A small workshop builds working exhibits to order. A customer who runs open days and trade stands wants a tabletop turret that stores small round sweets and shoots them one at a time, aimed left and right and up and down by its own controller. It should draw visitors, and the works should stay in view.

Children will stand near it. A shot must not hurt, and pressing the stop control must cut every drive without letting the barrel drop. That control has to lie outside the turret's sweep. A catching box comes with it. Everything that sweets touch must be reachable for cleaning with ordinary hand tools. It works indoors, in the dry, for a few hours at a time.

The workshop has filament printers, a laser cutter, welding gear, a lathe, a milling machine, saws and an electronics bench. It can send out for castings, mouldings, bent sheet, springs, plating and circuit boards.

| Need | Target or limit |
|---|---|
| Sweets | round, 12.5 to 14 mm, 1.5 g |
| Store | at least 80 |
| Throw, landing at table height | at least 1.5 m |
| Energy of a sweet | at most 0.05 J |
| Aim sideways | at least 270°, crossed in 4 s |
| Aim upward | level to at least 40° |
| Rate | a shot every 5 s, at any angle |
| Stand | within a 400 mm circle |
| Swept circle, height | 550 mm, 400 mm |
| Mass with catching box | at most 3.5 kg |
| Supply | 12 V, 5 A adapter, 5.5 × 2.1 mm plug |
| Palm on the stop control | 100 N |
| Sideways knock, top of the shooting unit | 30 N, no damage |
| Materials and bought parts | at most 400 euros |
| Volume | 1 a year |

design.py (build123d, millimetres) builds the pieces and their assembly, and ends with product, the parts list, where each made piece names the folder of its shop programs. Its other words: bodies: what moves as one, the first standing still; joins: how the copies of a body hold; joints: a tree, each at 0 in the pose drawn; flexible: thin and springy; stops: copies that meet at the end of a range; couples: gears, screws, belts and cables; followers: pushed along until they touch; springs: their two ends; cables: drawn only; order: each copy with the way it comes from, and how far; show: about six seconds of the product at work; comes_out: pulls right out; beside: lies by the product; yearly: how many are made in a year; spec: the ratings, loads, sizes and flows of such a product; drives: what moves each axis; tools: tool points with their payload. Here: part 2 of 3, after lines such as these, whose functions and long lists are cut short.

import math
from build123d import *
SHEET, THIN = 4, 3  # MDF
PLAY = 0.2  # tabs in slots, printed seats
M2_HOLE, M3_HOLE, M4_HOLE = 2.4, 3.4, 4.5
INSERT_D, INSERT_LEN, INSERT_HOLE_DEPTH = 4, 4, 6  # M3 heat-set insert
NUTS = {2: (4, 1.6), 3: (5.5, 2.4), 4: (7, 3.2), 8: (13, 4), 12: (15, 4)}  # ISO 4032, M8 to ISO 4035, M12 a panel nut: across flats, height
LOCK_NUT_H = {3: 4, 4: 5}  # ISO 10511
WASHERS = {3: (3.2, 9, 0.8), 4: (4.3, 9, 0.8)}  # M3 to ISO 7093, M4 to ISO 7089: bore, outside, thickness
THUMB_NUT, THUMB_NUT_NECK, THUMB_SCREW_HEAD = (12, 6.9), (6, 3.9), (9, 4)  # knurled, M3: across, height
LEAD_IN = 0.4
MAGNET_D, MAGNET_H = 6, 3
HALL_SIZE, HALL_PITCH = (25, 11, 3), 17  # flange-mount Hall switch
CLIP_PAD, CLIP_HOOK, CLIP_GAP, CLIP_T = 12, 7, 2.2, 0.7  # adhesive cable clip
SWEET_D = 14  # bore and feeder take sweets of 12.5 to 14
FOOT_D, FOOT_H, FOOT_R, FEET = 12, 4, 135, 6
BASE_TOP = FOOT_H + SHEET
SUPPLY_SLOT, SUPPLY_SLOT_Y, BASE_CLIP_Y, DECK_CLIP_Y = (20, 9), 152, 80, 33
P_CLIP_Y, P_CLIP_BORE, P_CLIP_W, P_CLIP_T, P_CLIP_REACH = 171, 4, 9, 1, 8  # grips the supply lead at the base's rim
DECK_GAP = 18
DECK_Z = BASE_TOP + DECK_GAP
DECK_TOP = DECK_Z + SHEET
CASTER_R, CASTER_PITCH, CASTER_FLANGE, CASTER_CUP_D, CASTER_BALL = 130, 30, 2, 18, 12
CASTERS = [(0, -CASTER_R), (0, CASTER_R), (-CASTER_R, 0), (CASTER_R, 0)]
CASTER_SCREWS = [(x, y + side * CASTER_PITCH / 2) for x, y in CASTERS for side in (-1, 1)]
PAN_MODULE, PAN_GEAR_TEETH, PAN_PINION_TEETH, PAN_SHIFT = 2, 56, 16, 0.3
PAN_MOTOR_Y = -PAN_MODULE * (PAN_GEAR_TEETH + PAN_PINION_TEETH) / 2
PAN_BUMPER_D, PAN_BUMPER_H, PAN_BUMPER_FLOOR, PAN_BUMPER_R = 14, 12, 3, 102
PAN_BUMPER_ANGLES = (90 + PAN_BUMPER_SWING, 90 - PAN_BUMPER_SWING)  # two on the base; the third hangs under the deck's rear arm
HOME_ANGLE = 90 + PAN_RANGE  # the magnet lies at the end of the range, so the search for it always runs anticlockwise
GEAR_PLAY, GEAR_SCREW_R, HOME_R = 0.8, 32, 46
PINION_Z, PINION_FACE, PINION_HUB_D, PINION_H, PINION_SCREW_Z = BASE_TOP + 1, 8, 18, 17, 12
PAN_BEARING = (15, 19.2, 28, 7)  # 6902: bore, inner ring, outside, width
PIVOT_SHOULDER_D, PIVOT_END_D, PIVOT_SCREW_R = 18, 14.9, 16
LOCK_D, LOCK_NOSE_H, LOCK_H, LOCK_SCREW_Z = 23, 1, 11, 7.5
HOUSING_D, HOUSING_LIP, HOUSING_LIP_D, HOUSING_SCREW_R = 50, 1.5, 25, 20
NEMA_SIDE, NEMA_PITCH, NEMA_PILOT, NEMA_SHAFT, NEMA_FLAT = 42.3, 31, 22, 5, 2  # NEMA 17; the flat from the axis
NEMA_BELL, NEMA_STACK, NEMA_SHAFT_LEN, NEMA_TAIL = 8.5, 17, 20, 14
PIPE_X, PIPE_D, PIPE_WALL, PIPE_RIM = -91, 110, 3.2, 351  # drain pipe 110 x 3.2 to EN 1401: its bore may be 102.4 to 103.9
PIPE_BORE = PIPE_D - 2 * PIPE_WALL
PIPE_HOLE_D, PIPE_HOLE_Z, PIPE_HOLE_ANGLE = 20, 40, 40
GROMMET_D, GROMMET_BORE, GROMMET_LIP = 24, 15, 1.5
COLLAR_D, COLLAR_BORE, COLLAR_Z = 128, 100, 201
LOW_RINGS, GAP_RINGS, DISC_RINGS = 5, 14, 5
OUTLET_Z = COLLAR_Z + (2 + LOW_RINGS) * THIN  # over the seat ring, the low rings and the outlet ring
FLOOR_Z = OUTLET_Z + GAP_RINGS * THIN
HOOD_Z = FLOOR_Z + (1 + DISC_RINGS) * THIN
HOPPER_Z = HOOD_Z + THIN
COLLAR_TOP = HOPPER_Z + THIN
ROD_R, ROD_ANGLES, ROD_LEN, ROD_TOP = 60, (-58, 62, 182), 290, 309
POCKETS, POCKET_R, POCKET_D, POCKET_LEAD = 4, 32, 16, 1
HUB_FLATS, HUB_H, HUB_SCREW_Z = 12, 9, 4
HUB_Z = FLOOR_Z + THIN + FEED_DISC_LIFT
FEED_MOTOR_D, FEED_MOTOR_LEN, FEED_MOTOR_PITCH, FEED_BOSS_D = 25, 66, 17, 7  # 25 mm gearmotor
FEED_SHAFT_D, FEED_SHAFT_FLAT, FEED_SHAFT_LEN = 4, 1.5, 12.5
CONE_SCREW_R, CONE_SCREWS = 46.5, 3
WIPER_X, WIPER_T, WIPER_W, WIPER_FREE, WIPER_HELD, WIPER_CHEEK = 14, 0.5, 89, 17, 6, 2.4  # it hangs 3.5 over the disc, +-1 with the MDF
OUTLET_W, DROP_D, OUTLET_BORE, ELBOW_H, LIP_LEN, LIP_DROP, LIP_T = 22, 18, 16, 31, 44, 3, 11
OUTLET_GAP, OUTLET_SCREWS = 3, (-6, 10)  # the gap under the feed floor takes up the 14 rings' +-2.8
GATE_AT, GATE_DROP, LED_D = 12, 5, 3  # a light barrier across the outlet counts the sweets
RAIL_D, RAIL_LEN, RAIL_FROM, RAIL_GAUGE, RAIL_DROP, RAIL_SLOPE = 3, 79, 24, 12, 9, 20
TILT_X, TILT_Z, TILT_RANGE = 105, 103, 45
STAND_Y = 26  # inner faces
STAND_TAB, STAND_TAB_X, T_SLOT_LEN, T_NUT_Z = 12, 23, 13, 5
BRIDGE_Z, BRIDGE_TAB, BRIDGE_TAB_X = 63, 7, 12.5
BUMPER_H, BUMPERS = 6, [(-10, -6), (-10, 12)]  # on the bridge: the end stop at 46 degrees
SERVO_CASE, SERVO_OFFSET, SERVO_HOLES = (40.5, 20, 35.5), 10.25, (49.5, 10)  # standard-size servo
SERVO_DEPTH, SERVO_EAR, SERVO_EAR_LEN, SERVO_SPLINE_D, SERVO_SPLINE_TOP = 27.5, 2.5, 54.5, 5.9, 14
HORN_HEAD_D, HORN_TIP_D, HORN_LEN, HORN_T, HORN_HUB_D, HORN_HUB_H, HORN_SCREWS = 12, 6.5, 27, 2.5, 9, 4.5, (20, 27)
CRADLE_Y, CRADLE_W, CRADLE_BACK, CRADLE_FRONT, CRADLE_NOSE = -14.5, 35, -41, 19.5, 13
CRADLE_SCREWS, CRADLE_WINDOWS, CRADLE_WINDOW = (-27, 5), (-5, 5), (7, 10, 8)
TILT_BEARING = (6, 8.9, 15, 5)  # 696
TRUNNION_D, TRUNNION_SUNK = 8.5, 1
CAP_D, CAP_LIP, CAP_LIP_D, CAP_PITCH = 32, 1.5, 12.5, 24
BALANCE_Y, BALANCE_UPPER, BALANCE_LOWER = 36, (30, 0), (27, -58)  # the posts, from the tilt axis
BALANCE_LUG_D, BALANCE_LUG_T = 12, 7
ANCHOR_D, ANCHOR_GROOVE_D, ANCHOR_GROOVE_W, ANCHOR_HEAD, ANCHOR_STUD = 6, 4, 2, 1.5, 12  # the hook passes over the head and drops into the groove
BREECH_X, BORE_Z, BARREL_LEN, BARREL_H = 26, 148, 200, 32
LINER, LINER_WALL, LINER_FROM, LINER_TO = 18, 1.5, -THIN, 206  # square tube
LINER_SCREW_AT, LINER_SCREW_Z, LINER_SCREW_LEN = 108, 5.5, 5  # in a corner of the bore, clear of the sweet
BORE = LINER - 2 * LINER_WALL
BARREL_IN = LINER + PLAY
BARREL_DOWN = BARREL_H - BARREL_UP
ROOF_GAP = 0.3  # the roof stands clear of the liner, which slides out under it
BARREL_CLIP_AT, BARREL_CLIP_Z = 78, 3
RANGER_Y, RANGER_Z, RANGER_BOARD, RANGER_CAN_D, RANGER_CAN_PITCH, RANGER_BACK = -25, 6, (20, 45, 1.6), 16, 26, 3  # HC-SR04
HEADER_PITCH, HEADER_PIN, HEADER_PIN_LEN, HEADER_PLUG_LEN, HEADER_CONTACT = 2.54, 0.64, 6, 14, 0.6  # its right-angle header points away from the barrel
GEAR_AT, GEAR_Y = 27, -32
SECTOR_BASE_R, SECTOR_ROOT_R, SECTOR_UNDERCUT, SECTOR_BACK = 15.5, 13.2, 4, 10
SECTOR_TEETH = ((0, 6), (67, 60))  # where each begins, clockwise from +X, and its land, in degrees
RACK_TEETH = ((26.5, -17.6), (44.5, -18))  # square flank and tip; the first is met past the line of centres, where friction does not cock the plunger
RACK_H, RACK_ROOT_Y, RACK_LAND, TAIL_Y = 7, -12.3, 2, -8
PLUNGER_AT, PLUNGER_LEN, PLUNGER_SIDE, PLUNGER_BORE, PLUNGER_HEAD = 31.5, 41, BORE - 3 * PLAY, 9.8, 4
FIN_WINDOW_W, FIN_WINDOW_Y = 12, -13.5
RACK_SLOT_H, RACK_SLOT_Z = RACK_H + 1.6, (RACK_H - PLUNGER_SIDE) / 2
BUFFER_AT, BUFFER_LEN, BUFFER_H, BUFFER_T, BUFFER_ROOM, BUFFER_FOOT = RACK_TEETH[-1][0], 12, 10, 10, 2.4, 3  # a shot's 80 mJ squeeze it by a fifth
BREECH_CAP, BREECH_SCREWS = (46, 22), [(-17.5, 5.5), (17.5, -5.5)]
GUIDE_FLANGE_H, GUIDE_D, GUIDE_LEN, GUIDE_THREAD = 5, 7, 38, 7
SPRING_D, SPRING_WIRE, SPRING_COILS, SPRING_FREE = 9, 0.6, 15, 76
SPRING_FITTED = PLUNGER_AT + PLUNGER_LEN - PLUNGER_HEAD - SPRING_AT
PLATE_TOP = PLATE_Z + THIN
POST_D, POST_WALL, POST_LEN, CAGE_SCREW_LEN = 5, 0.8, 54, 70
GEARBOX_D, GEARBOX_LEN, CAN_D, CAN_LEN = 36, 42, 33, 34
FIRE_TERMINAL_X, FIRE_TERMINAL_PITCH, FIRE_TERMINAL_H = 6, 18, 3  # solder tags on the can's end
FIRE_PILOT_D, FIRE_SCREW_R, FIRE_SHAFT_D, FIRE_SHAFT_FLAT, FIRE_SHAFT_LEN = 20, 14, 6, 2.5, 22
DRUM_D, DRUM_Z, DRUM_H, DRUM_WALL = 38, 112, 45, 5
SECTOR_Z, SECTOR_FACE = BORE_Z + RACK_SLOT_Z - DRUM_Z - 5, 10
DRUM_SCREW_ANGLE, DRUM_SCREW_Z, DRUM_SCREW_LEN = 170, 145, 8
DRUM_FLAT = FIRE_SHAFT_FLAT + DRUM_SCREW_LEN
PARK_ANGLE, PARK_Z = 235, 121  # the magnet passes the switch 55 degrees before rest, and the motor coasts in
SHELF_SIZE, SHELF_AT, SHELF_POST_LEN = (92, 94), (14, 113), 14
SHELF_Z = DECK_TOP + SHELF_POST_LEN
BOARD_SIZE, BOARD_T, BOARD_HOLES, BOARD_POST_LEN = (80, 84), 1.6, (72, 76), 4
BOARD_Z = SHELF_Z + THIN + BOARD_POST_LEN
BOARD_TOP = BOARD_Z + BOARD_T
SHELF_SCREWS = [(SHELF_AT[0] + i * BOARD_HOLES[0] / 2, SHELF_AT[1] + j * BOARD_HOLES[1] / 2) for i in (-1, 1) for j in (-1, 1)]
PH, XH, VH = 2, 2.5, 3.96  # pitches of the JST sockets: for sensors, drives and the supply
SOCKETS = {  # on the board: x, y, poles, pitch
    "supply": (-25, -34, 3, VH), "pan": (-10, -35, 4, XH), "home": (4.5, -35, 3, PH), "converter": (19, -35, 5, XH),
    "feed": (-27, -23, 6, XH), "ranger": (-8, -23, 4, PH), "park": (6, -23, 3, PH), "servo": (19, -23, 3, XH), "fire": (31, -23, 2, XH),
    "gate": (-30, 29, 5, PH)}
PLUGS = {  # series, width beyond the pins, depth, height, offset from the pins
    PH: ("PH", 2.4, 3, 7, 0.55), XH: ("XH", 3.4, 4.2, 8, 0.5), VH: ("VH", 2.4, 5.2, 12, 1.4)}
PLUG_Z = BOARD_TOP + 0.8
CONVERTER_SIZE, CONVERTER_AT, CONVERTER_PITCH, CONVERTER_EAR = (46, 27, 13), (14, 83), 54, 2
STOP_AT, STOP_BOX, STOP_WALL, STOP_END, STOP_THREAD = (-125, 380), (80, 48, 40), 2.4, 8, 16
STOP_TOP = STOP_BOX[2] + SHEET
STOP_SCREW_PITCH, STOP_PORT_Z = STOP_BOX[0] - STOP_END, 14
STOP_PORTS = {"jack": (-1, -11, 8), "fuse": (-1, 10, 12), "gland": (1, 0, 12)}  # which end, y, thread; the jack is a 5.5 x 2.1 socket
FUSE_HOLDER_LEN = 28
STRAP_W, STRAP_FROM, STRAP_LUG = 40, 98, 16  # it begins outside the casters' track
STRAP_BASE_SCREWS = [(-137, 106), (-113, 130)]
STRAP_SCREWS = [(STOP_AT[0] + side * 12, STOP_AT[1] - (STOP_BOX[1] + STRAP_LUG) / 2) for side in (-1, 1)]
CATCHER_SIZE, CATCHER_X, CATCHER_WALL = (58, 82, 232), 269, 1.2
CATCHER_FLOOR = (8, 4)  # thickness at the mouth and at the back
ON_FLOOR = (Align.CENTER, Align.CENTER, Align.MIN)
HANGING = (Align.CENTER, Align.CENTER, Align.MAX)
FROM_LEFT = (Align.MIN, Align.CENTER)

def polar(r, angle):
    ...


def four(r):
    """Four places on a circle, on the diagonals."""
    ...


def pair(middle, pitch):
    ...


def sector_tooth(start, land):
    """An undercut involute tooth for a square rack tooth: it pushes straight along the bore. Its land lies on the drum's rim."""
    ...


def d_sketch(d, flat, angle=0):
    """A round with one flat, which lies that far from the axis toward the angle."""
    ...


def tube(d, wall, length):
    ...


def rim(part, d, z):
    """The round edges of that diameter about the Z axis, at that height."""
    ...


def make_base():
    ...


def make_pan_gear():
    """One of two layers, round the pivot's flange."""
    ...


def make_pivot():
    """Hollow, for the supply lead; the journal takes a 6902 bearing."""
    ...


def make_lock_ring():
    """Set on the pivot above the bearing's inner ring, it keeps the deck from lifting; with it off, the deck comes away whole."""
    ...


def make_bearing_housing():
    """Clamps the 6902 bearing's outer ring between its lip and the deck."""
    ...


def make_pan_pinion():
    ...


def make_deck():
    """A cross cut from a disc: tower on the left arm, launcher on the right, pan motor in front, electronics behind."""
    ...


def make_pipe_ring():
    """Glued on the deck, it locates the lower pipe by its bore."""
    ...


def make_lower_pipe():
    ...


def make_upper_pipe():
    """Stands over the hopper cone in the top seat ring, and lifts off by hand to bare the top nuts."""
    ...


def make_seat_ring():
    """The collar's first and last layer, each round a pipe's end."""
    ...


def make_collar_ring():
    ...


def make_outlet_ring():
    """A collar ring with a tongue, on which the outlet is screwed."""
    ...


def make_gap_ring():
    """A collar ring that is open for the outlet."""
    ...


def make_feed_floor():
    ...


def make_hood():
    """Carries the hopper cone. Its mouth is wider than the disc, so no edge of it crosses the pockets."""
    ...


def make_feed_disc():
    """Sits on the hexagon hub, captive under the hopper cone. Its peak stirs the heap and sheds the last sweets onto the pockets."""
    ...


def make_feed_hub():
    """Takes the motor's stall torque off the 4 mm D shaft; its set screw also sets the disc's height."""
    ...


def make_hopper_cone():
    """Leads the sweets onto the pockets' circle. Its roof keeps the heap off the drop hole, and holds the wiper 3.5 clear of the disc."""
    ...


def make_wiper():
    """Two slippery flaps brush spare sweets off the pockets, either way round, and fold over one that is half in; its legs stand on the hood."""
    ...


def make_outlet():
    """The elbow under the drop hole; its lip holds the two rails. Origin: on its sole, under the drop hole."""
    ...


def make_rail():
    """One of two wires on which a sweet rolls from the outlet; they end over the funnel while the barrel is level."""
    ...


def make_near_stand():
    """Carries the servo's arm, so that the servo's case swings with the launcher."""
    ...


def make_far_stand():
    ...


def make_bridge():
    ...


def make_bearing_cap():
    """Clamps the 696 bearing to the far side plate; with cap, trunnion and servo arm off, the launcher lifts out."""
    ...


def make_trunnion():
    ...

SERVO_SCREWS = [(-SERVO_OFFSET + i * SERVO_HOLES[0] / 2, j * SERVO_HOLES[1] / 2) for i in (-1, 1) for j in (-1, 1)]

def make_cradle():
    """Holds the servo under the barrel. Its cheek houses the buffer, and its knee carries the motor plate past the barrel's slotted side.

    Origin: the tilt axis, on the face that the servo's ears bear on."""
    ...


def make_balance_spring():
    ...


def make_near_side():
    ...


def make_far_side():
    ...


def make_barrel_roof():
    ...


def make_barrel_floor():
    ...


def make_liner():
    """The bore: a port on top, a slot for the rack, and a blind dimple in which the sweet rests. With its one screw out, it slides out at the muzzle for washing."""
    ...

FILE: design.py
def make_breech_cap():
    """Carries the spring guide; it goes on along its two screws, and so presses the spring home."""
    with BuildPart() as cap:
        with BuildSketch():
            RectangleRounded(*BREECH_CAP, 3)
            with Locations((0, 0), *BREECH_SCREWS):
                Circle(M3_HOLE / 2, mode=Mode.SUBTRACT)
            with Locations((FIN_WINDOW_Y, RACK_SLOT_Z)):  # room for the rack's tail
                Rectangle(FIN_WINDOW_W, RACK_SLOT_H, mode=Mode.SUBTRACT)
        extrude(amount=THIN)
    return cap.part


def make_sector_drum():
    """The sector gear, in a waist of the drum that carries the parking magnet."""
    neck = SECTOR_Z + SECTOR_FACE
    flare = DRUM_H - 1 - neck
    with BuildPart() as drum:
        Cylinder(DRUM_D / 2, SECTOR_Z, align=ON_FLOOR)
        with BuildSketch(Plane.XY.offset(SECTOR_Z)):
            add(d_sketch(2 * SECTOR_ROOT_R, DRUM_FLAT, DRUM_SCREW_ANGLE))  # the flat takes the set screw's insert
            add([sector_tooth(*tooth) for tooth in SECTOR_TEETH])
        extrude(amount=SECTOR_FACE)
        with BuildSketch(Plane.XZ):
            Polygon((0, neck), (DRUM_FLAT - PLAY, neck), (DRUM_FLAT + flare, neck + flare), (DRUM_FLAT + flare, DRUM_H), (0, DRUM_H), align=None)
        revolve(axis=Axis.Z)
        chamfer(rim(drum, DRUM_D, 0), LEAD_IN)
        with BuildSketch(Plane.XZ):  # hollow, under a pointed roof
            hollow = DRUM_D / 2 - DRUM_WALL
            Polygon((0, 0), (hollow, 0), (hollow, SECTOR_Z - hollow - 2), (0, SECTOR_Z - 2), align=None)
        revolve(axis=Axis.Z, mode=Mode.SUBTRACT)
        with BuildSketch(Plane.XY.offset(DRUM_H)):
            add(d_sketch(FIRE_SHAFT_D + PLAY, FIRE_SHAFT_FLAT + PLAY / 2, DRUM_SCREW_ANGLE))
        extrude(amount=PLATE_TOP - FIRE_SHAFT_LEN - DRUM_Z - DRUM_H, mode=Mode.SUBTRACT)
        with Locations(Location((0, 0, DRUM_SCREW_Z - DRUM_Z), (0, 0, DRUM_SCREW_ANGLE)) * Rot(Y=90)):
            Cylinder(INSERT_D / 2, DRUM_D / 2, align=ON_FLOOR, mode=Mode.SUBTRACT)
        with Locations(Location((*polar(DRUM_D / 2 - MAGNET_H - 0.5, PARK_ANGLE), PARK_Z - DRUM_Z), (0, 0, PARK_ANGLE)) * Rot(Y=90)):
            Cylinder((MAGNET_D + PLAY) / 2, DRUM_WALL, align=ON_FLOOR, mode=Mode.SUBTRACT)
    return drum.part


def make_plunger():
    """A square ram with the rack on a fin. Origin: the middle of its rear face."""
    (first, first_tip), (last, last_tip) = [(x - PLUNGER_AT, y) for x, y in RACK_TEETH]
    heel, flank = 2 * RACK_LAND, 1 - PLUNGER_SIDE / 2
    with BuildPart() as plunger:
        Box(PLUNGER_LEN, PLUNGER_SIDE, PLUNGER_SIDE, align=(Align.MIN, Align.CENTER, Align.CENTER))
        chamfer(plunger.edges().filter_by(Axis.X) + plunger.edges().group_by(Axis.X)[-1], LEAD_IN)
        with BuildSketch(Plane.XY.offset(-PLUNGER_SIDE / 2)):
            Polygon((first - heel, TAIL_Y), (first - heel, RACK_ROOT_Y), (first - RACK_LAND, first_tip), (first, first_tip), (first, RACK_ROOT_Y),
                    (last - heel, RACK_ROOT_Y), (last - RACK_LAND, last_tip), (last, last_tip), (last, flank), (0, flank), (0, TAIL_Y), align=None)
        extrude(amount=RACK_H)
        with BuildSketch(Plane.YZ):  # the spring's pocket, with a printable roof
            Circle(PLUNGER_BORE / 2)
            eave = polar(PLUNGER_BORE / 2, 45)
            Polygon((0, 0), eave, (eave[0] - 2, eave[1] + 2), (2 - eave[0], eave[1] + 2), (-eave[0], eave[1]), align=None)
        extrude(amount=PLUNGER_LEN - PLUNGER_HEAD, mode=Mode.SUBTRACT)
    return plunger.part


def make_spring_guide():
    """Centres the liner's rear end, guides the spring, and is the plunger's back stop."""
    with BuildPart() as guide:
        Cylinder((BORE - PLAY) / 2, GUIDE_FLANGE_H, align=ON_FLOOR)
        Cylinder(GUIDE_D / 2, GUIDE_LEN, align=ON_FLOOR)
        chamfer(rim(guide, GUIDE_D, GUIDE_LEN), 1)
        chamfer(rim(guide, BORE - PLAY, GUIDE_FLANGE_H), LEAD_IN)
        Cylinder(3 / 2, GUIDE_THREAD, align=ON_FLOOR, mode=Mode.SUBTRACT)
        Cylinder(2.5 / 2, GUIDE_THREAD + 2, align=ON_FLOOR, mode=Mode.SUBTRACT)
    return guide.part


def make_spring():
    with BuildPart() as spring:
        add(tube(SPRING_D, SPRING_WIRE, SPRING_FITTED))
    return spring.part


def make_buffer():
    """Stops the plunger. It is shut in by liner, near side and the cradle's cheek; its foot centres it, and leaves it room to bulge."""
    with BuildPart() as buffer:
        with BuildSketch():
            Rectangle(BUFFER_LEN, BUFFER_H, align=FROM_LEFT)
            with Locations((BUFFER_LEN - BUFFER_FOOT, 0)):
                Rectangle(BUFFER_FOOT, BUFFER_H + BUFFER_ROOM - PLAY, align=FROM_LEFT)
        extrude(amount=BUFFER_T)
    return buffer.part


def make_post(length=POST_LEN):
    with BuildPart() as post:
        add(tube(POST_D, POST_WALL, length))
    return post.part


# ---------------------------------------------------------------- electronics and catcher

def make_shelf():
    with BuildPart() as shelf:
        with BuildSketch():
            RectangleRounded(*SHELF_SIZE, 3)
            with GridLocations(*BOARD_HOLES, 2, 2):
                Circle(M3_HOLE / 2, mode=Mode.SUBTRACT)
        extrude(amount=THIN)
    return shelf.part


def make_shelf_post():
    return make_post(SHELF_POST_LEN)


def make_board_post():
    return make_post(BOARD_POST_LEN)


def make_board():
    """Carries an Arduino Nano, an A4988 stepper module, two H-bridges with current limits, and all sockets."""
    with BuildPart() as board:
        with BuildSketch():
            Rectangle(*BOARD_SIZE)
            with GridLocations(*BOARD_HOLES, 2, 2):
                Circle(3.2 / 2, mode=Mode.SUBTRACT)
        extrude(amount=BOARD_T)
    return board.part


def make_stop_box():
    """Its thick ends hold the nuts of socket, fuse holder and gland against turning."""
    length, width, height = STOP_BOX
    with BuildPart() as box:
        Box(length, width, height, align=ON_FLOOR)
        fillet(box.edges().filter_by(Axis.Z), 3)
        with Locations((0, -width / 2, 0)):  # the lug under the strap's end, as high as the base
            Box(STRAP_W, STRAP_LUG, BASE_TOP, align=(Align.CENTER, Align.MAX, Align.MIN))
        with Locations(*[(x - STOP_AT[0], y - STOP_AT[1], BASE_TOP) for x, y in STRAP_SCREWS]):
            Hole(INSERT_D / 2, INSERT_HOLE_DEPTH)
        with Locations((0, 0, STOP_WALL)):
            Box(length - 2 * STOP_END, width - 2 * STOP_WALL, height, align=ON_FLOOR, mode=Mode.SUBTRACT)
        for end, y, thread in STOP_PORTS.values():
            inner = Plane(origin=(end * (length / 2 - STOP_END), y, STOP_PORT_Z), x_dir=(0, 1, 0), z_dir=(end, 0, 0))
            with Locations(inner):
                Cylinder((thread + PLAY) / 2, STOP_END, align=ON_FLOOR, mode=Mode.SUBTRACT)
            with BuildSketch(inner):
                RegularPolygon((NUTS[thread][0] + PLAY) / 2, 6, major_radius=False)
            extrude(amount=NUTS[thread][1], mode=Mode.SUBTRACT)
        with Locations((0, 0, height)), GridLocations(STOP_SCREW_PITCH, 0, 2, 1):
            Hole(INSERT_D / 2, INSERT_HOLE_DEPTH)
    return box.part


def make_stop_lid():
    with BuildPart() as lid:
        with BuildSketch():
            RectangleRounded(*STOP_BOX[:2], 3)
            Circle((STOP_THREAD + PLAY) / 2, mode=Mode.SUBTRACT)
            with GridLocations(STOP_SCREW_PITCH, 0, 2, 1):
                Circle(M3_HOLE / 2, mode=Mode.SUBTRACT)
        extrude(amount=SHEET)
    return lid.part


def make_stop_strap():
    """Ties the stop box to the base, so that it can't be pushed into the sweep. Origin: on the pan axis."""
    end = STOP_AT[1] - STOP_BOX[1] / 2 - PLAY
    with BuildPart() as strap:
        with BuildSketch():
            with Locations((STOP_AT[0], (STRAP_FROM + end) / 2)):
                RectangleRounded(STRAP_W, end - STRAP_FROM, 3)
            with Locations(*STRAP_BASE_SCREWS, *STRAP_SCREWS):
                Circle(M3_HOLE / 2, mode=Mode.SUBTRACT)
        extrude(amount=SHEET)
    return strap.part


def make_catcher():
    """The target: a box on its end, open toward the muzzle. Its floor falls toward the back, and keeps the sweets in."""
    depth, width, _ = CATCHER_SIZE
    with BuildPart() as box:
        Box(*CATCHER_SIZE, align=(Align.MIN, Align.CENTER, Align.MIN))
        offset(amount=-CATCHER_WALL, openings=box.faces().sort_by(Axis.X)[0], kind=Kind.INTERSECTION)
        with BuildSketch(Plane.XZ):
            Polygon((0, 0), (depth, 0), (depth, CATCHER_FLOOR[1]), (0, CATCHER_FLOOR[0]), align=None)
        extrude(amount=width / 2, both=True)
    return box.part


# ---------------------------------------------------------------- bought units

def make_stepper_section(height, corner, top=False):
    """A slice of the NEMA 17 case."""
    with BuildPart() as section:
        Box(NEMA_SIDE, NEMA_SIDE, height, align=ON_FLOOR)
        chamfer(section.edges().filter_by(Axis.Z), corner)
        Hole((NEMA_SHAFT + 0.1) / 2)
        if top:
            with Locations((0, 0, height)):
                Hole(8, 1)
                with GridLocations(NEMA_PITCH, NEMA_PITCH, 2, 2):
                    Hole(3, 1.5)
            with Locations((-NEMA_SIDE / 2, 0, height / 2)):  # the lead's socket
                Box(10, 16, 6)
    return section.part


def make_stepper_flange():
    with BuildPart() as flange:
        add(make_stepper_section(NEMA_BELL, 3))
        Cylinder(NEMA_PILOT / 2, 2, align=HANGING)
        Hole((NEMA_SHAFT + 0.1) / 2)
        with GridLocations(NEMA_PITCH, NEMA_PITCH, 2, 2):
            Cylinder(3 / 2, 5, align=ON_FLOOR, mode=Mode.SUBTRACT)
    return flange.part


def make_d_shaft(d, flat, length, flat_len, inside):
    """A motor's output, from that far inside its face to its end at -length; the flat faces +X."""
    with BuildPart() as shaft:
        with Locations((0, 0, inside)):
            Cylinder(d / 2, inside + length, align=HANGING)
        with Locations((flat, 0, -length)):
            Box(d, d, flat_len, align=(Align.MIN, Align.CENTER, Align.MIN), mode=Mode.SUBTRACT)
    return shaft.part


def make_fire_motor():
    with BuildPart() as motor:
        Cylinder(GEARBOX_D / 2, GEARBOX_LEN, align=ON_FLOOR)
        Cylinder(CAN_D / 2, GEARBOX_LEN + CAN_LEN, align=ON_FLOOR)
        chamfer(rim(motor, GEARBOX_D, GEARBOX_LEN) + rim(motor, CAN_D, GEARBOX_LEN + CAN_LEN), 1)
        Cylinder(FIRE_PILOT_D / 2, 2, align=HANGING)
        with Locations((0, 0, GEARBOX_LEN + CAN_LEN)):
            Hole(CAN_D / 2 - 2.5, 0.8)
            Cylinder(5, 3)
            with Locations((FIRE_TERMINAL_X, 0)), GridLocations(0, FIRE_TERMINAL_PITCH, 1, 2):  # terminals
                Box(3, 1, 2 * FIRE_TERMINAL_H)
        with Locations((0, 0, -2)):
            Cylinder((FIRE_SHAFT_D + 0.1) / 2, 14, align=ON_FLOOR, mode=Mode.SUBTRACT)
        with Locations(*four(FIRE_SCREW_R)):
            Cylinder(3 / 2, 6, align=ON_FLOOR, mode=Mode.SUBTRACT)
    return motor.part


def make_feed_motor():
    with BuildPart() as motor:
        Cylinder(FEED_MOTOR_D / 2, 25, align=ON_FLOOR)
        Cylinder(FEED_MOTOR_D / 2 - 0.3, FEED_MOTOR_LEN - 10, align=ON_FLOOR)
        Cylinder(FEED_MOTOR_D / 2 - 2, FEED_MOTOR_LEN, align=ON_FLOOR)  # encoder
        Cylinder(FEED_BOSS_D / 2, 2.5, align=HANGING)
        with Locations((0, 0, -2.5)):
            Cylinder((FEED_SHAFT_D + 0.1) / 2, 12.5, align=ON_FLOOR, mode=Mode.SUBTRACT)
        with GridLocations(0, FEED_MOTOR_PITCH, 1, 2):
            Cylinder(3 / 2, 6, align=ON_FLOOR, mode=Mode.SUBTRACT)
    return motor.part


def make_servo():
    """The ears have eyelets for M3. Origin: the output's axis, on the underside of the ears."""
    with BuildPart() as servo:
        with Locations((-SERVO_OFFSET, 0, -SERVO_DEPTH)):
            Box(*SERVO_CASE, align=ON_FLOOR)
        with Locations((-SERVO_OFFSET, 0, 0)):
            Box(SERVO_EAR_LEN, SERVO_CASE[1] - 2, SERVO_EAR, align=ON_FLOOR)
        Cylinder(9, SERVO_SPLINE_TOP - 4, align=ON_FLOOR)
        Cylinder((SERVO_SPLINE_D + 0.1) / 2, SERVO_SPLINE_TOP, align=ON_FLOOR, mode=Mode.SUBTRACT)
        with Locations(*SERVO_SCREWS):
            Hole(M3_HOLE / 2)
    return servo.part


def make_servo_output():
    with BuildPart() as output:
        Cylinder(SERVO_SPLINE_D / 2, SERVO_SPLINE_TOP, align=ON_FLOOR)
        with Locations((0, 0, SERVO_SPLINE_TOP)):
            Hole(3 / 2, 6)
    return output.part


def make_servo_arm():
    socket = SERVO_SPLINE_TOP - CRADLE_Y - (STAND_Y + SHEET - HORN_HUB_H)
    with BuildPart() as arm:
        with BuildSketch():
            Circle(HORN_HEAD_D / 2)
            with Locations((0, -HORN_LEN)):
                Circle(HORN_TIP_D / 2)
            Polygon((-HORN_HEAD_D / 2, 0), (-HORN_TIP_D / 2, -HORN_LEN), (HORN_TIP_D / 2, -HORN_LEN), (HORN_HEAD_D / 2, 0), align=None)
        extrude(amount=HORN_T)
        Cylinder(HORN_HUB_D / 2, HORN_HUB_H, align=HANGING)
        Hole(M3_HOLE / 2)
        with Locations((0, 0, -HORN_HUB_H)):
            Cylinder(SERVO_SPLINE_D / 2, socket, align=ON_FLOOR, mode=Mode.SUBTRACT)
        with Locations(*[(0, -drop) for drop in HORN_SCREWS]):
            Hole(M2_HOLE / 2)
    return arm.part


def make_caster():
    with BuildPart() as caster:
        with BuildSketch():
            SlotCenterToCenter(CASTER_PITCH, 9)
            Circle(CASTER_CUP_D / 2 + 1)
        extrude(amount=-CASTER_FLANGE)
        Cylinder(CASTER_CUP_D / 2, DECK_GAP - 3.5, align=HANGING)
        with Locations((0, 0, CASTER_BALL / 2 - DECK_GAP)):
            Sphere(CASTER_BALL / 2 + 0.03, mode=Mode.SUBTRACT)
        with GridLocations(CASTER_PITCH, 0, 2, 1):
            Hole(M3_HOLE / 2)
    return caster.part


def make_ball(d):
    with BuildPart() as ball:
        Sphere(d / 2)
    return ball.part


def make_hall_switch():
    with BuildPart() as switch:
        with BuildSketch():
            RectangleRounded(*HALL_SIZE[:2], 2)
        extrude(amount=HALL_SIZE[2])
        with GridLocations(HALL_PITCH, 0, 2, 1):
            Hole(M3_HOLE / 2)
    return switch.part


def make_ranger():
    """HC-SR04: two cans and a crystal in front, chips and the right-angle header behind."""
    width, _, thickness = RANGER_BOARD
    with BuildPart() as ranger:
        Box(*RANGER_BOARD, align=HANGING)
        with GridLocations(0, RANGER_CAN_PITCH, 1, 2):
            Cylinder(RANGER_CAN_D / 2, 12, align=ON_FLOOR)
        with Locations((0, 0, 12)), GridLocations(0, RANGER_CAN_PITCH, 1, 2):
            Hole(RANGER_CAN_D / 2 - 1.5, 1)
        with Locations((6.5, 0)):
            Box(4, 9, RANGER_BACK, align=ON_FLOOR)
        with Locations((0, 0, -thickness)), GridLocations(0, 14, 1, 3):
            Box(9, 4, 1.5, align=HANGING)
        with Locations((-width / 2, 0, -thickness - HEADER_PITCH / 2)):
            Box(HEADER_PITCH, 4 * HEADER_PITCH, HEADER_PITCH, align=(Align.MIN, Align.CENTER, Align.CENTER))
            with GridLocations(0, HEADER_PITCH, 1, 4):
                Box(HEADER_PIN_LEN, HEADER_PIN, HEADER_PIN, align=(Align.MAX, Align.CENTER, Align.CENTER))
    return ranger.part


def make_ranger_plug():
    with BuildPart() as plug:
        Box(HEADER_PITCH, 4 * HEADER_PITCH, HEADER_PLUG_LEN, align=ON_FLOOR)
        with GridLocations(0, HEADER_PITCH, 1, 4):
            Box(HEADER_CONTACT, HEADER_CONTACT, HEADER_PIN_LEN + 1, align=ON_FLOOR, mode=Mode.SUBTRACT)
    return plug.part


def make_led():
    """The 3 mm case of the light barrier's lamp and of its phototransistor."""
    with BuildPart() as led:
        Cylinder(1.9, 1, align=ON_FLOOR)
        Cylinder(LED_D / 2, 5.2, align=ON_FLOOR)
        fillet(rim(led, LED_D, 5.2), 1.4)
        with GridLocations(2.5, 0, 2, 1):
            Box(0.5, 0.5, 4, align=HANGING)
    return led.part


def make_converter():
    with BuildPart() as converter:
        Box(*CONVERTER_SIZE, align=ON_FLOOR)
        fillet(converter.edges().filter_by(Axis.Z), 2)
        with BuildSketch():
            SlotCenterToCenter(CONVERTER_PITCH, 9)
        extrude(amount=CONVERTER_EAR)
        with GridLocations(CONVERTER_PITCH, 0, 2, 1):
            Hole(M3_HOLE / 2)
    return converter.part


def make_stop_switch():
    with BuildPart() as switch:
        Cylinder(10, 4, align=ON_FLOOR)
        Cylinder(STOP_THREAD / 2, 10, align=HANGING)
        Box(11, 11, 24, align=HANGING)
        with Locations((0, 0, 4)):
            Hole(5.05, 10)
    return switch.part


def make_stop_knob():
    with BuildPart() as knob:
        with Locations((0, 0, 8)):
            Cylinder(12, 8, align=ON_FLOOR)
            Cylinder(5, 11, align=HANGING)
        fillet(rim(knob, 24, 16), 5)
    return knob.part


def make_jack():
    with BuildPart() as jack:
        Cylinder(5, 2, align=ON_FLOOR)
        Cylinder(STOP_PORTS["jack"][2] / 2, 8, align=HANGING)
        Cylinder(3.25, 13, align=HANGING)
        with Locations((0, 0, 2)):
            Hole(2.8, 10)
    return jack.part


def make_fuse_holder():
    with BuildPart() as holder:
        Cylinder(7.5, 3, align=ON_FLOOR)
        Cylinder(6, 12, align=ON_FLOOR)  # the cap, with the fuse
        Cylinder(STOP_PORTS["fuse"][2] / 2, 10, align=HANGING)
        Cylinder(4.5, FUSE_HOLDER_LEN, align=HANGING)
    return holder.part


def make_gland():
    thread = STOP_PORTS["gland"][2]
    with BuildPart() as gland:
        Cylinder(thread / 2, 8, align=HANGING)
        with BuildSketch():
            RegularPolygon(15 / 2, 6, major_radius=False)
        extrude(amount=3.5)
        Cylinder(thread / 2, 5.5, align=ON_FLOOR)
        with Locations((0, 0, 5.5)):
            Cylinder(8.3, 16.5, align=ON_FLOOR)
        fillet(rim(gland, 16.6, 22), 3.5)
        Hole(2.5)
    return gland.part


def make_p_clip():
    """The lead runs along Y."""
    with BuildPart() as clip:
        with Locations(Location((0, 0, P_CLIP_BORE / 2 + P_CLIP_T), (90, 0, 0))):
            Cylinder(P_CLIP_BORE / 2 + P_CLIP_T, P_CLIP_W)
        Box(P_CLIP_REACH + P_CLIP_W / 2, P_CLIP_W, 2 * P_CLIP_T, align=(Align.MIN, Align.CENTER, Align.MIN))
        with Locations(Location((0, 0, P_CLIP_BORE / 2 + P_CLIP_T), (90, 0, 0))):
            Hole(P_CLIP_BORE / 2)
        with Locations((P_CLIP_REACH, 0)):
            Hole(M3_HOLE / 2)
    return clip.part


def make_pan_bumper():
    with BuildPart() as bumper:
        Cylinder(PAN_BUMPER_D / 2, PAN_BUMPER_H, align=ON_FLOOR)
        with Locations((0, 0, PAN_BUMPER_H)):
            CounterBoreHole(M3_HOLE / 2, 3.5, PAN_BUMPER_H - PAN_BUMPER_FLOOR)
    return bumper.part


def make_anchor(reach):
    """A grooved post for a spring's hook, which lies that far from its shoulder."""
    with BuildPart() as anchor:
        Cylinder(ANCHOR_D / 2, reach - ANCHOR_GROOVE_W / 2, align=ON_FLOOR)
        Cylinder(ANCHOR_GROOVE_D / 2, reach + ANCHOR_GROOVE_W / 2, align=ON_FLOOR)
        with Locations((0, 0, reach + ANCHOR_GROOVE_W / 2)):
            Cylinder(ANCHOR_D / 2, ANCHOR_HEAD, align=ON_FLOOR)
        Cylinder(3 / 2, ANCHOR_STUD, align=HANGING)
    return anchor.part


def make_plug(poles, pitch):
    """A JST housing, keyed by standing off the line of its contacts."""
    _, margin, depth, height, stand_off = PLUGS[pitch]
    with BuildPart() as plug:
        with Locations((0, -stand_off, 0)):
            Box((poles - 1) * pitch + margin, depth, height, align=ON_FLOOR)
        with Locations((0, -stand_off, height)):
            Box((poles - 1) * pitch + margin + 1.5, depth + 1.5, 1, align=HANGING)
        with GridLocations(pitch, 0, poles, 1):
            Hole(pitch / 3.5)
    return plug.part


def make_foot(height):
    with BuildPart() as foot:
        Cone(FOOT_D / 2 - 1, FOOT_D / 2, height, align=HANGING)
    return foot.part


def make_cable_clip():
    """The lead runs along Y."""
    with BuildPart() as clip:
        Box(CLIP_PAD, CLIP_PAD, CLIP_T, align=ON_FLOOR)
        Box(CLIP_HOOK, CLIP_HOOK, CLIP_GAP + 2 * CLIP_T, align=ON_FLOOR)
        with Locations((2 * CLIP_T, 0, CLIP_T)):
            Box(CLIP_HOOK, CLIP_HOOK, CLIP_GAP, align=ON_FLOOR, mode=Mode.SUBTRACT)
    return clip.part


def make_grommet():
    """As it sits in the pipe's wall. Origin: on the pipe's axis."""
    with BuildPart() as grommet:
        with BuildSketch(Plane.YZ):
            Circle(GROMMET_D / 2)
            Circle(GROMMET_BORE / 2, mode=Mode.SUBTRACT)
        extrude(amount=PIPE_D)
        with BuildSketch(Plane.XY.rotated((0, 0, 180))):
            Circle(PIPE_D / 2 + GROMMET_LIP)
            Circle(PIPE_BORE / 2 - GROMMET_LIP, mode=Mode.SUBTRACT)
        extrude(amount=GROMMET_D, both=True, mode=Mode.INTERSECT)
        add(make_lower_pipe().moved(Location((0, 0, -PIPE_HOLE_Z))), mode=Mode.SUBTRACT)
    return grommet.part


def make_rod(d, length):
    with BuildPart() as rod:
        Cylinder(d / 2, length, align=HANGING)
    return rod.part


def make_magnet():
    with BuildPart() as magnet:
        Cylinder(MAGNET_D / 2, MAGNET_H, align=ON_FLOOR)
    return magnet.part


def make_insert():
    with BuildPart() as insert:
        Cylinder(INSERT_D / 2, INSERT_LEN, align=HANGING)
        Hole(3 / 2)
    return insert.part


def make_button_screw(length):
    """ISO 7380, M3."""
    with BuildPart() as screw:
        with BuildSketch(Plane.XZ):
            with BuildLine():
                Polyline((1.2, 1.65), (0, 1.65), (0, -length), (1.5, -length), (1.5, 0), (2.85, 0), (2.85, 0.25))
                RadiusArc((2.85, 0.25), (1.2, 1.65), -3)
            make_face()
        revolve(axis=Axis.Z)
        with BuildSketch(Plane.XY.offset(1.65)):
            RegularPolygon(1, 6, major_radius=False)
        extrude(amount=-1, mode=Mode.SUBTRACT)
    return screw.part


def make_cap_screw(d, length):
    """ISO 4762."""
    head, key = {2: (3.8, 1.5), 3: (5.5, 2.5)}[d]
    with BuildPart() as screw:
        Cylinder(head / 2, d, align=ON_FLOOR)
        Cylinder(d / 2, length, align=HANGING)
        with BuildSketch(Plane.XY.offset(d)):
            RegularPolygon(key / 2, 6, major_radius=False)
        extrude(amount=-0.55 * d, mode=Mode.SUBTRACT)
    return screw.part


def make_thumb_screw():
    with BuildPart() as screw:
        Cylinder(THUMB_SCREW_HEAD[0] / 2, THUMB_SCREW_HEAD[1], align=ON_FLOOR)
        Cylinder(3 / 2, LINER_SCREW_LEN, align=HANGING)
    return screw.part


def make_nut(d):
    flats, height = NUTS[d]
    with BuildPart() as nut:
        with BuildSketch():
            RegularPolygon(flats / 2, 6, major_radius=False)
            Circle(d / 2, mode=Mode.SUBTRACT)
        extrude(amount=height)
    return nut.part


def make_lock_nut(d):
    with BuildPart() as nut:
        add(make_nut(d))
        add(tube(NUTS[d][0] - 0.5, (NUTS[d][0] - 0.5 - d) / 2, LOCK_NUT_H[d]))
    return nut.part


def make_thumb_nut():
    (d, height), (neck_d, neck) = THUMB_NUT, THUMB_NUT_NECK
    with BuildPart() as nut:
        Cylinder(neck_d / 2, neck, align=ON_FLOOR)
        with Locations((0, 0, neck)):
            Cylinder(d / 2, height - neck, align=ON_FLOOR)
        Hole(3 / 2)
    return nut.part


def make_washer(d):
    bore, outside, thickness = WASHERS[d]
    return tube(outside, (outside - bore) / 2, thickness)


def make_bearing_rings(bore, inner, outside, width):
    with BuildPart() as inner_ring:
        add(tube(inner, (inner - bore) / 2, width))
        chamfer(rim(inner_ring, bore, 0) + rim(inner_ring, bore, width), 0.3)
    with BuildPart() as outer_ring:
        add(tube(outside, (outside - inner) / 2 - 0.2, width))
        chamfer(rim(outer_ring, outside, 0) + rim(outer_ring, outside, width), 0.3)
    return inner_ring.part, outer_ring.part


# The way that a piece's +Z points
DOWN, NEAR, FAR, AHEAD, BACK = (180, 0, 0), (90, 0, 0), (-90, 0, 0), (90, 90, 0), (90, -90, 0)
RAIL_WAY = Vector(1, 0, 0).rotate(Axis.Y, RAIL_SLOPE)
ELBOW = Location((PIPE_X + POCKET_R, 0, OUTLET_Z + ELBOW_H), (0, 90 + RAIL_SLOPE, 0))
PINION_TURN = -90 + 180 / PAN_PINION_TEETH  # a gap faces the fixed gear
GEAR_X = BREECH_X + GEAR_AT
MUZZLE_X = BREECH_X + BARREL_LEN
STAND_OUT = STAND_Y + SHEET
SWEET_AT = (BREECH_X + PLUNGER_AT + PLUNGER_LEN + SWEET_D / 2, 0, BORE_Z - (BORE - SWEET_D) / 2)
SHOT = CATCHER_X + CATCHER_SIZE[0] - SWEET_D - SWEET_AT[0]
GATE = [ELBOW * Location((GATE_DROP, side * (OUTLET_W / 2 + 1), GATE_AT), (side * 90, 0, 0)) for side in (-1, 1)]
CONE_SCREWS_AT = [Vector(PIPE_X, 0) + polar(CONE_SCREW_R, 360 * k / CONE_SCREWS) for k in range(CONE_SCREWS)]
PAN_BUMPERS = [*[Location((*polar(PAN_BUMPER_R, a), BASE_TOP)) for a in PAN_BUMPER_ANGLES], Location((0, PAN_BUMPER_R, DECK_Z), DOWN)]
LUG_Y = CRADLE_Y + CRADLE_W
HOOKS = [Vector(TILT_X + x, BALANCE_Y, TILT_Z + z) for x, z in (BALANCE_LOWER, BALANCE_UPPER)]
BALANCE = Plane(HOOKS[0], z_dir=HOOKS[1] - HOOKS[0]).offset(-ANCHOR_GROOVE_D / 2).location
RANGER_PLUG = Vector(MUZZLE_X - RANGER_BACK - RANGER_BOARD[2] - HEADER_PITCH / 2, RANGER_Y - RANGER_BOARD[0] / 2, BORE_Z + RANGER_Z)
RODS = [(PIPE_X + polar(ROD_R, a)[0], polar(ROD_R, a)[1], a + 90) for a in ROD_ANGLES]


def plugs(poles, pitch):
    """The places of all plugs of one kind."""
    return [Location((SHELF_AT[0] + x, SHELF_AT[1] + y, PLUG_Z)) for x, y, *kind in SOCKETS.values() if kind == [poles, pitch]]


def radial(x, y, z, angle, r):
    """A place r out from an upright axis, with +Z pointing outward."""
    return Location((x, y, z), (0, 0, angle)) * Location((r, 0, 0), (0, 90, 0))


def port(name, depth=0):
    """A place on one of the stop box's ports, that far in from its outer face, with +Z pointing outward."""
    end, y, _ = STOP_PORTS[name]
    return Location((STOP_AT[0] + end * (STOP_BOX[0] / 2 - depth), STOP_AT[1] + y, STOP_PORT_Z), AHEAD if end > 0 else BACK)


if __name__ == "__main__":
    m3x8, m3x10, m3x12, m3x14, m3x16, m3x30 = (make_button_screw(length) for length in (8, 10, 12, 14, 16, 30))
    m3_lock_nut, m4_lock_nut, clip = make_lock_nut(3), make_lock_nut(4), make_cable_clip()
    m3_nut, m4_nut, insert, magnet, hall = make_nut(3), make_nut(4), make_insert(), make_magnet(), make_hall_switch()
    foot, pan_gear, caster, caster_ball = make_foot(FOOT_H), make_pan_gear(), make_caster(), make_ball(CASTER_BALL)
    seat_ring, collar_ring, gap_ring = make_seat_ring(), make_collar_ring(), make_gap_ring()
    post, shelf_post, board_post = make_post(), make_shelf_post(), make_board_post()
    pan_inner, pan_outer = make_bearing_rings(*PAN_BEARING)
    tilt_inner, tilt_outer = make_bearing_rings(*TILT_BEARING)
    nema_holes = [(i * NEMA_PITCH / 2, PAN_MOTOR_Y + j * NEMA_PITCH / 2) for i in (-1, 1) for j in (-1, 1)]
    trunnion_y, pan_bumper, led = LUG_Y - TRUNNION_SUNK, make_pan_bumper(), make_led()
    assembly = Compound(children=[
        Location((0, 0, FOOT_H)) * make_base(),  # Base-1
        *[Location((*polar(FOOT_R, 360 * k / FEET), FOOT_H)) * foot for k in range(FEET)],  # Foot
        Location((0, BASE_CLIP_Y, FOOT_H), DOWN) * clip,  # Cable clip-1

        Location((0, 0, BASE_TOP)) * make_pivot(),  # Pivot-1
        *[Location((*p, FOOT_H), DOWN) * m3x8 for p in four(PIVOT_SCREW_R)],  # Pivot screw
        *[Location((0, 0, BASE_TOP + k * SHEET)) * pan_gear for k in range(2)],  # Pan gear
        *[Location((*p, FOOT_H), DOWN) * m3x16 for p in four(GEAR_SCREW_R)],  # Gear screw
        *[Location((*p, BASE_TOP + 2 * SHEET)) * m3_nut for p in four(GEAR_SCREW_R)],  # Gear nut
        Location((*polar(HOME_R, HOME_ANGLE), BASE_TOP + 2 * SHEET - MAGNET_H)) * magnet,  # Magnet-1
        *[place * pan_bumper for place in PAN_BUMPERS],  # Pan bumper
        *[place * Location((0, 0, PAN_BUMPER_FLOOR)) * m3x10 for place in PAN_BUMPERS],  # Pan bumper screw
        *[place * Location((0, 0, -SHEET), DOWN) * m3_nut for place in PAN_BUMPERS],  # Pan bumper nut
        Location((0, P_CLIP_Y, BASE_TOP)) * make_p_clip(),  # Cable clamp-1
        Location((P_CLIP_REACH, P_CLIP_Y, FOOT_H), DOWN) * m3x10,  # Clamp screw-1
        Location((P_CLIP_REACH, P_CLIP_Y, BASE_TOP + 2 * P_CLIP_T), (0, 0, 90)) * m3_nut,  # Clamp nut-1
        Location((0, 0, DECK_Z - PAN_BEARING[3])) * pan_inner,  # Pan bearing inner-1
        Location((0, 0, DECK_Z)) * make_lock_ring(),  # Lock ring-1
        radial(0, 0, DECK_Z + LOCK_SCREW_Z, 0, PIVOT_END_D / 2 + 4) * make_rod(3, 4),  # Lock screw-1

        Location((0, 0, DECK_Z)) * make_deck(),  # Deck-1
        Location((0, DECK_CLIP_Y, DECK_TOP)) * clip,  # Cable clip-2
        Location((0, 0, DECK_Z)) * make_bearing_housing(),  # Bearing housing-1
        Location((0, 0, DECK_Z - PAN_BEARING[3])) * pan_outer,  # Pan bearing outer-1
        *[Location((*p, DECK_TOP)) * m3x10 for p in four(HOUSING_SCREW_R)],  # Housing screw
        *[Location((*p, DECK_Z), (0, 0, 90)) * caster for p in CASTERS],  # Caster
        *[Location((*p, BASE_TOP + CASTER_BALL / 2)) * caster_ball for p in CASTERS],  # Caster ball
        *[Location((*p, DECK_TOP)) * make_cap_screw(3, 10) for p in CASTER_SCREWS],  # Caster screw
        *[Location((*p, DECK_Z - CASTER_FLANGE), DOWN) * m3_nut for p in CASTER_SCREWS],  # Caster nut
        Location((0, PAN_MOTOR_Y, DECK_TOP)) * make_stepper_flange(),  # Pan motor flange-1
        Location((0, PAN_MOTOR_Y, DECK_TOP + NEMA_BELL)) * make_stepper_section(NEMA_STACK, 5),  # Pan motor stator-1
        Location((0, PAN_MOTOR_Y, DECK_TOP + NEMA_BELL + NEMA_STACK)) * make_stepper_section(NEMA_BELL, 3, top=True),  # Pan motor end bell-1
        Location((0, PAN_MOTOR_Y, DECK_TOP), (0, 0, PINION_TURN)) * make_d_shaft(NEMA_SHAFT, NEMA_FLAT, NEMA_SHAFT_LEN, 16, 2 * NEMA_BELL + NEMA_STACK + NEMA_TAIL),  # Pan motor shaft-1
        *[Location((*p, DECK_Z), DOWN) * m3x8 for p in nema_holes],  # Pan motor screw
        Location((0, PAN_MOTOR_Y, PINION_Z), (0, 0, PINION_TURN)) * make_pan_pinion(),  # Pan pinion-1
        radial(0, PAN_MOTOR_Y, PINION_Z + PINION_SCREW_Z, PINION_TURN, PINION_HUB_D / 2 - 0.5) * insert,  # Pinion insert-1
        radial(0, PAN_MOTOR_Y, PINION_Z + PINION_SCREW_Z, PINION_TURN, NEMA_FLAT + 6) * make_rod(3, 6),  # Pinion screw-1
        Location((0, HOME_R, DECK_Z), DOWN) * hall,  # Home switch-1
        *[Location((*p, DECK_TOP)) * m3x10 for p in pair((0, HOME_R), HALL_PITCH)],  # Home switch screw
        *[Location((*p, DECK_Z - HALL_SIZE[2]), DOWN) * m3_nut for p in pair((0, HOME_R), HALL_PITCH)],  # Home switch nut

        Location((*CONVERTER_AT, DECK_TOP)) * make_converter(),  # Converter-1
        *[Location((*p, DECK_TOP + CONVERTER_EAR)) * m3x10 for p in pair(CONVERTER_AT, CONVERTER_PITCH)],  # Converter screw
        *[Location((*p, DECK_Z), DOWN) * m3_nut for p in pair(CONVERTER_AT, CONVERTER_PITCH)],  # Converter nut
        *[Location((*p, DECK_Z), DOWN) * m3x30 for p in SHELF_SCREWS],  # Shelf screw
        *[Location((*p, DECK_TOP)) * shelf_post for p in SHELF_SCREWS],  # Shelf post
        Location((*SHELF_AT, SHELF_Z)) * make_shelf(),  # Shelf-1
        *[Location((*p, SHELF_Z + THIN)) * board_post for p in SHELF_SCREWS],  # Board post
        Location((*SHELF_AT, BOARD_Z)) * make_board(),  # Board-1
        *[Location((*p, BOARD_TOP)) * m3_nut for p in SHELF_SCREWS],  # Board nut
        *[place * make_plug(3, VH) for place in plugs(3, VH)],  # Power plug
        *[place * make_plug(2, XH) for place in plugs(2, XH)],  # Two-pole plug
        *[place * make_plug(3, XH) for place in plugs(3, XH)],  # Three-pole plug
        *[place * make_plug(4, XH) for place in plugs(4, XH)],  # Four-pole plug
        *[place * make_plug(5, XH) for place in plugs(5, XH)],  # Five-pole plug
        *[place * make_plug(6, XH) for place in plugs(6, XH)],  # Six-pole plug
        *[place * make_plug(3, PH) for place in plugs(3, PH)],  # Small three-pole plug
        *[place * make_plug(4, PH) for place in plugs(4, PH)],  # Small four-pole plug
        *[place * make_plug(5, PH) for place in plugs(5, PH)],  # Small five-pole plug

        Location(STOP_AT) * make_stop_box(),  # Stop box-1
        *[Location((*p, STOP_BOX[2])) * insert for p in pair(STOP_AT, STOP_SCREW_PITCH)],  # Stop box insert
        port("jack") * make_jack(),  # Power jack-1
        port("jack", STOP_END) * make_nut(8),  # Jack nut-1
        port("fuse") * make_fuse_holder(),  # Fuse holder-1
        port("fuse", STOP_END) * make_nut(12),  # Fuse holder nut-1
        port("gland") * make_gland(),  # Gland-1
        port("gland", STOP_END) * make_nut(12),  # Gland nut-1
        Location((*STOP_AT, STOP_BOX[2])) * make_stop_lid(),  # Stop lid-1
        *[Location((*p, STOP_TOP)) * m3x8 for p in pair(STOP_AT, STOP_SCREW_PITCH)],  # Stop lid screw
        Location((*STOP_AT, STOP_TOP)) * make_stop_switch(),  # Stop switch-1
        Location((*STOP_AT, STOP_TOP)) * make_stop_knob(),  # Stop knob-1
        Location((*STOP_AT, STOP_BOX[2]), DOWN) * tube(20, (20 - STOP_THREAD) / 2, 4),  # Stop switch ring-1
        Location((0, 0, BASE_TOP)) * make_stop_strap(),  # Stop strap-1
        *[Location((*p, FOOT_H), DOWN) * m3x12 for p in STRAP_BASE_SCREWS],  # Strap base screw
        *[Location((*p, BASE_TOP + SHEET)) * m3_nut for p in STRAP_BASE_SCREWS],  # Strap nut
        *[Location((*p, BASE_TOP)) * insert for p in STRAP_SCREWS],  # Strap insert
        *[Location((*p, BASE_TOP + SHEET)) * m3x8 for p in STRAP_SCREWS],  # Strap screw

        Location((PIPE_X, 0, DECK_TOP)) * make_pipe_ring(),  # Pipe ring-1
        Location((PIPE_X, 0, DECK_TOP), (0, 0, PIPE_HOLE_ANGLE)) * make_lower_pipe(),  # Lower pipe-1
        Location((PIPE_X, 0, DECK_TOP + PIPE_HOLE_Z), (0, 0, PIPE_HOLE_ANGLE)) * make_grommet(),  # Grommet-1
        *[Location((PIPE_X, 0, z)) * seat_ring for z in (COLLAR_Z, HOPPER_Z)],  # Seat ring
        *[Location((PIPE_X, 0, COLLAR_Z + (1 + k) * THIN)) * collar_ring for k in range(LOW_RINGS)],  # Collar ring
        Location((PIPE_X, 0, OUTLET_Z - THIN)) * make_outlet_ring(),  # Outlet ring-1
        *[Location((PIPE_X, 0, OUTLET_Z + k * THIN)) * gap_ring for k in range(GAP_RINGS)],  # Gap ring
        Location((PIPE_X, 0, FLOOR_Z)) * make_feed_floor(),  # Feed floor-1
        *[Location((PIPE_X, 0, FLOOR_Z + (1 + k) * THIN)) * collar_ring for k in range(DISC_RINGS)],  # Collar ring
        Location((PIPE_X, 0, HOOD_Z)) * make_hood(),  # Hood-1
        Location((PIPE_X, 0, HOPPER_Z)) * make_upper_pipe(),  # Upper pipe-1
        Location((PIPE_X, 0, HOPPER_Z)) * make_hopper_cone(),  # Hopper cone-1
        *[Location((p.X, p.Y, HOPPER_Z), DOWN) * insert for p in CONE_SCREWS_AT],  # Cone insert
        *[Location((p.X, p.Y, HOOD_Z), DOWN) * m3x8 for p in CONE_SCREWS_AT],  # Cone screw
        Location((PIPE_X + WIPER_X, 0, HOPPER_Z), AHEAD) * make_wiper(),  # Wiper-1
        *[Location((x, y, ROD_TOP)) * make_rod(4, ROD_LEN) for x, y, _ in RODS],  # Tower rod
        *[Location((x, y, COLLAR_Z - NUTS[4][1]), (0, 0, turn)) * m4_nut for x, y, turn in RODS],  # Collar nut
        *[Location((x, y, COLLAR_TOP), (0, 0, turn)) * m4_nut for x, y, turn in RODS],  # Top nut
        *[Location((x, y, DECK_Z), DOWN) * make_washer(4) for x, y, _ in RODS],  # Tower washer
        *[Location((x, y, DECK_Z - WASHERS[4][2]), DOWN) * m4_lock_nut for x, y, _ in RODS],  # Tower nut
        Location((PIPE_X, 0, FLOOR_Z), DOWN) * make_feed_motor(),  # Feed motor-1
        Location((PIPE_X, 0, FLOOR_Z), DOWN) * make_d_shaft(FEED_SHAFT_D, FEED_SHAFT_FLAT, FEED_SHAFT_LEN, 8, 10),  # Feed motor shaft-1
        *[Location((PIPE_X, side * FEED_MOTOR_PITCH / 2, FLOOR_Z + THIN)) * m3x8 for side in (-1, 1)],  # Feed motor screw
        Location((PIPE_X, 0, HUB_Z), (0, 0, -90)) * make_feed_hub(),  # Feed hub-1
        radial(PIPE_X, 0, HUB_Z + HUB_SCREW_Z, 0, FEED_SHAFT_FLAT + 4) * make_rod(3, 4),  # Hub screw-1
        Location((PIPE_X, 0, HUB_Z)) * make_feed_disc(),  # Feed disc-1
        Location((PIPE_X + POCKET_R, 0, OUTLET_Z)) * make_outlet(),  # Outlet-1
        *[Location((PIPE_X + POCKET_R + x, 0, OUTLET_Z), DOWN) * insert for x in OUTLET_SCREWS],  # Outlet insert
        *[Location((PIPE_X + POCKET_R + x, 0, OUTLET_Z - THIN), DOWN) * m3x8 for x in OUTLET_SCREWS],  # Outlet screw
        GATE[0] * led,  # Gate lamp-1
        GATE[1] * led,  # Gate sensor-1
        *[ELBOW * Location((RAIL_DROP, side * RAIL_GAUGE / 2, RAIL_FROM)) * make_rail() for side in (-1, 1)],  # Rail

        Location((TILT_X, -STAND_Y, TILT_Z), NEAR) * make_near_stand(),  # Near stand-1
        Location((TILT_X, STAND_OUT, TILT_Z), NEAR) * make_far_stand(),  # Far stand-1
        Location((TILT_X, 0, BRIDGE_Z)) * make_bridge(),  # Bridge-1
        *[Location((TILT_X + x, y, BRIDGE_Z + SHEET), DOWN) * make_foot(BUMPER_H) for x, y in BUMPERS],  # Bumper
        *[Location((TILT_X, side * (STAND_Y + SHEET / 2), DECK_Z), DOWN) * m3x16 for side in (-1, 1)],  # Stand screw
        *[Location((TILT_X, side * (STAND_Y + SHEET / 2), DECK_TOP + T_NUT_Z), (0, 0, 90)) * m3_nut for side in (-1, 1)],  # Stand nut
        Location((TILT_X, -STAND_OUT, TILT_Z), NEAR) * make_servo_arm(),  # Servo arm-1
        *[Location((TILT_X, -STAND_OUT - HORN_T, TILT_Z - drop), NEAR) * make_cap_screw(2, 10) for drop in HORN_SCREWS],  # Arm screw
        *[Location((TILT_X, -STAND_Y, TILT_Z - drop), FAR) * make_nut(2) for drop in HORN_SCREWS],  # Arm nut
        Location((TILT_X, -STAND_OUT - HORN_T, TILT_Z), NEAR) * m3x8,  # Spline screw-1
        Location((TILT_X, CRADLE_Y, TILT_Z), NEAR) * make_servo_output(),  # Servo output-1
        Location((TILT_X, STAND_OUT, TILT_Z), NEAR) * make_bearing_cap(),  # Bearing cap-1
        Location((TILT_X, STAND_OUT, TILT_Z), FAR) * tilt_outer,  # Tilt bearing outer-1
        *[Location((*p, TILT_Z), FAR) * m3x14 for p in pair((TILT_X, STAND_OUT + TILT_BEARING[3] + CAP_LIP), CAP_PITCH)],  # Cap screw
        *[Location((*p, TILT_Z), NEAR) * m3_nut for p in pair((TILT_X, STAND_Y), CAP_PITCH)],  # Cap nut
        Location((HOOKS[0].X, STAND_OUT, HOOKS[0].Z), FAR) * make_anchor(BALANCE_Y - STAND_OUT),  # Lower anchor-1
        Location((HOOKS[0].X, STAND_Y, HOOKS[0].Z), NEAR) * m3_lock_nut,  # Anchor nut-1
        Location((HOOKS[1].X, LUG_Y, HOOKS[1].Z), FAR) * make_anchor(BALANCE_Y - LUG_Y),  # Upper anchor-1
        Location((HOOKS[1].X, LUG_Y - BALANCE_LUG_T, HOOKS[1].Z), NEAR) * m3_lock_nut,  # Anchor nut-2
        BALANCE * make_balance_spring(),  # Balance spring-1

        Location((TILT_X, CRADLE_Y, TILT_Z), NEAR) * make_cradle(),  # Cradle-1
        Location((TILT_X, CRADLE_Y, TILT_Z), NEAR) * make_servo(),  # Servo-1
        *[Location((TILT_X + x, CRADLE_Y, TILT_Z + z), NEAR) * insert for x, z in SERVO_SCREWS],  # Servo insert
        *[Location((TILT_X + x, CRADLE_Y - SERVO_EAR, TILT_Z + z), NEAR) * m3x8 for x, z in SERVO_SCREWS],  # Servo screw
        *[Location((TILT_X + x, 0, BORE_Z - BARREL_DOWN)) * insert for x in CRADLE_SCREWS],  # Cradle insert
        *[Location((TILT_X + x, 0, BORE_Z - BARREL_DOWN + THIN)) * m3x8 for x in CRADLE_SCREWS],  # Cradle screw
        Location((TILT_X, trunnion_y, TILT_Z), FAR) * insert,  # Trunnion insert-1
        Location((TILT_X, trunnion_y, TILT_Z), FAR) * make_trunnion(),  # Trunnion-1
        Location((TILT_X, STAND_OUT, TILT_Z), FAR) * tilt_inner,  # Tilt bearing inner-1
        Location((TILT_X, STAND_OUT + TILT_BEARING[3], TILT_Z), FAR) * make_washer(3),  # Trunnion washer-1
        Location((TILT_X, STAND_OUT + TILT_BEARING[3] + WASHERS[3][2], TILT_Z), FAR) * make_button_screw(20),  # Trunnion screw-1
        Location((BREECH_X, 0, BORE_Z - BARREL_DOWN)) * make_barrel_floor(),  # Barrel floor-1
        Location((BREECH_X, -BARREL_IN / 2, BORE_Z), NEAR) * make_near_side(),  # Near side-1
        Location((BREECH_X, BARREL_IN / 2 + THIN, BORE_Z), NEAR) * make_far_side(),  # Far side-1
        Location((BREECH_X + BARREL_CLIP_AT, BARREL_IN / 2 + THIN, BORE_Z + BARREL_CLIP_Z), FAR) * clip,  # Cable clip-3
        Location((BREECH_X, 0, BORE_Z + LINER / 2 + ROOF_GAP)) * make_barrel_roof(),  # Barrel roof-1
        Location((BREECH_X, 0, BORE_Z)) * make_liner(),  # Liner-1
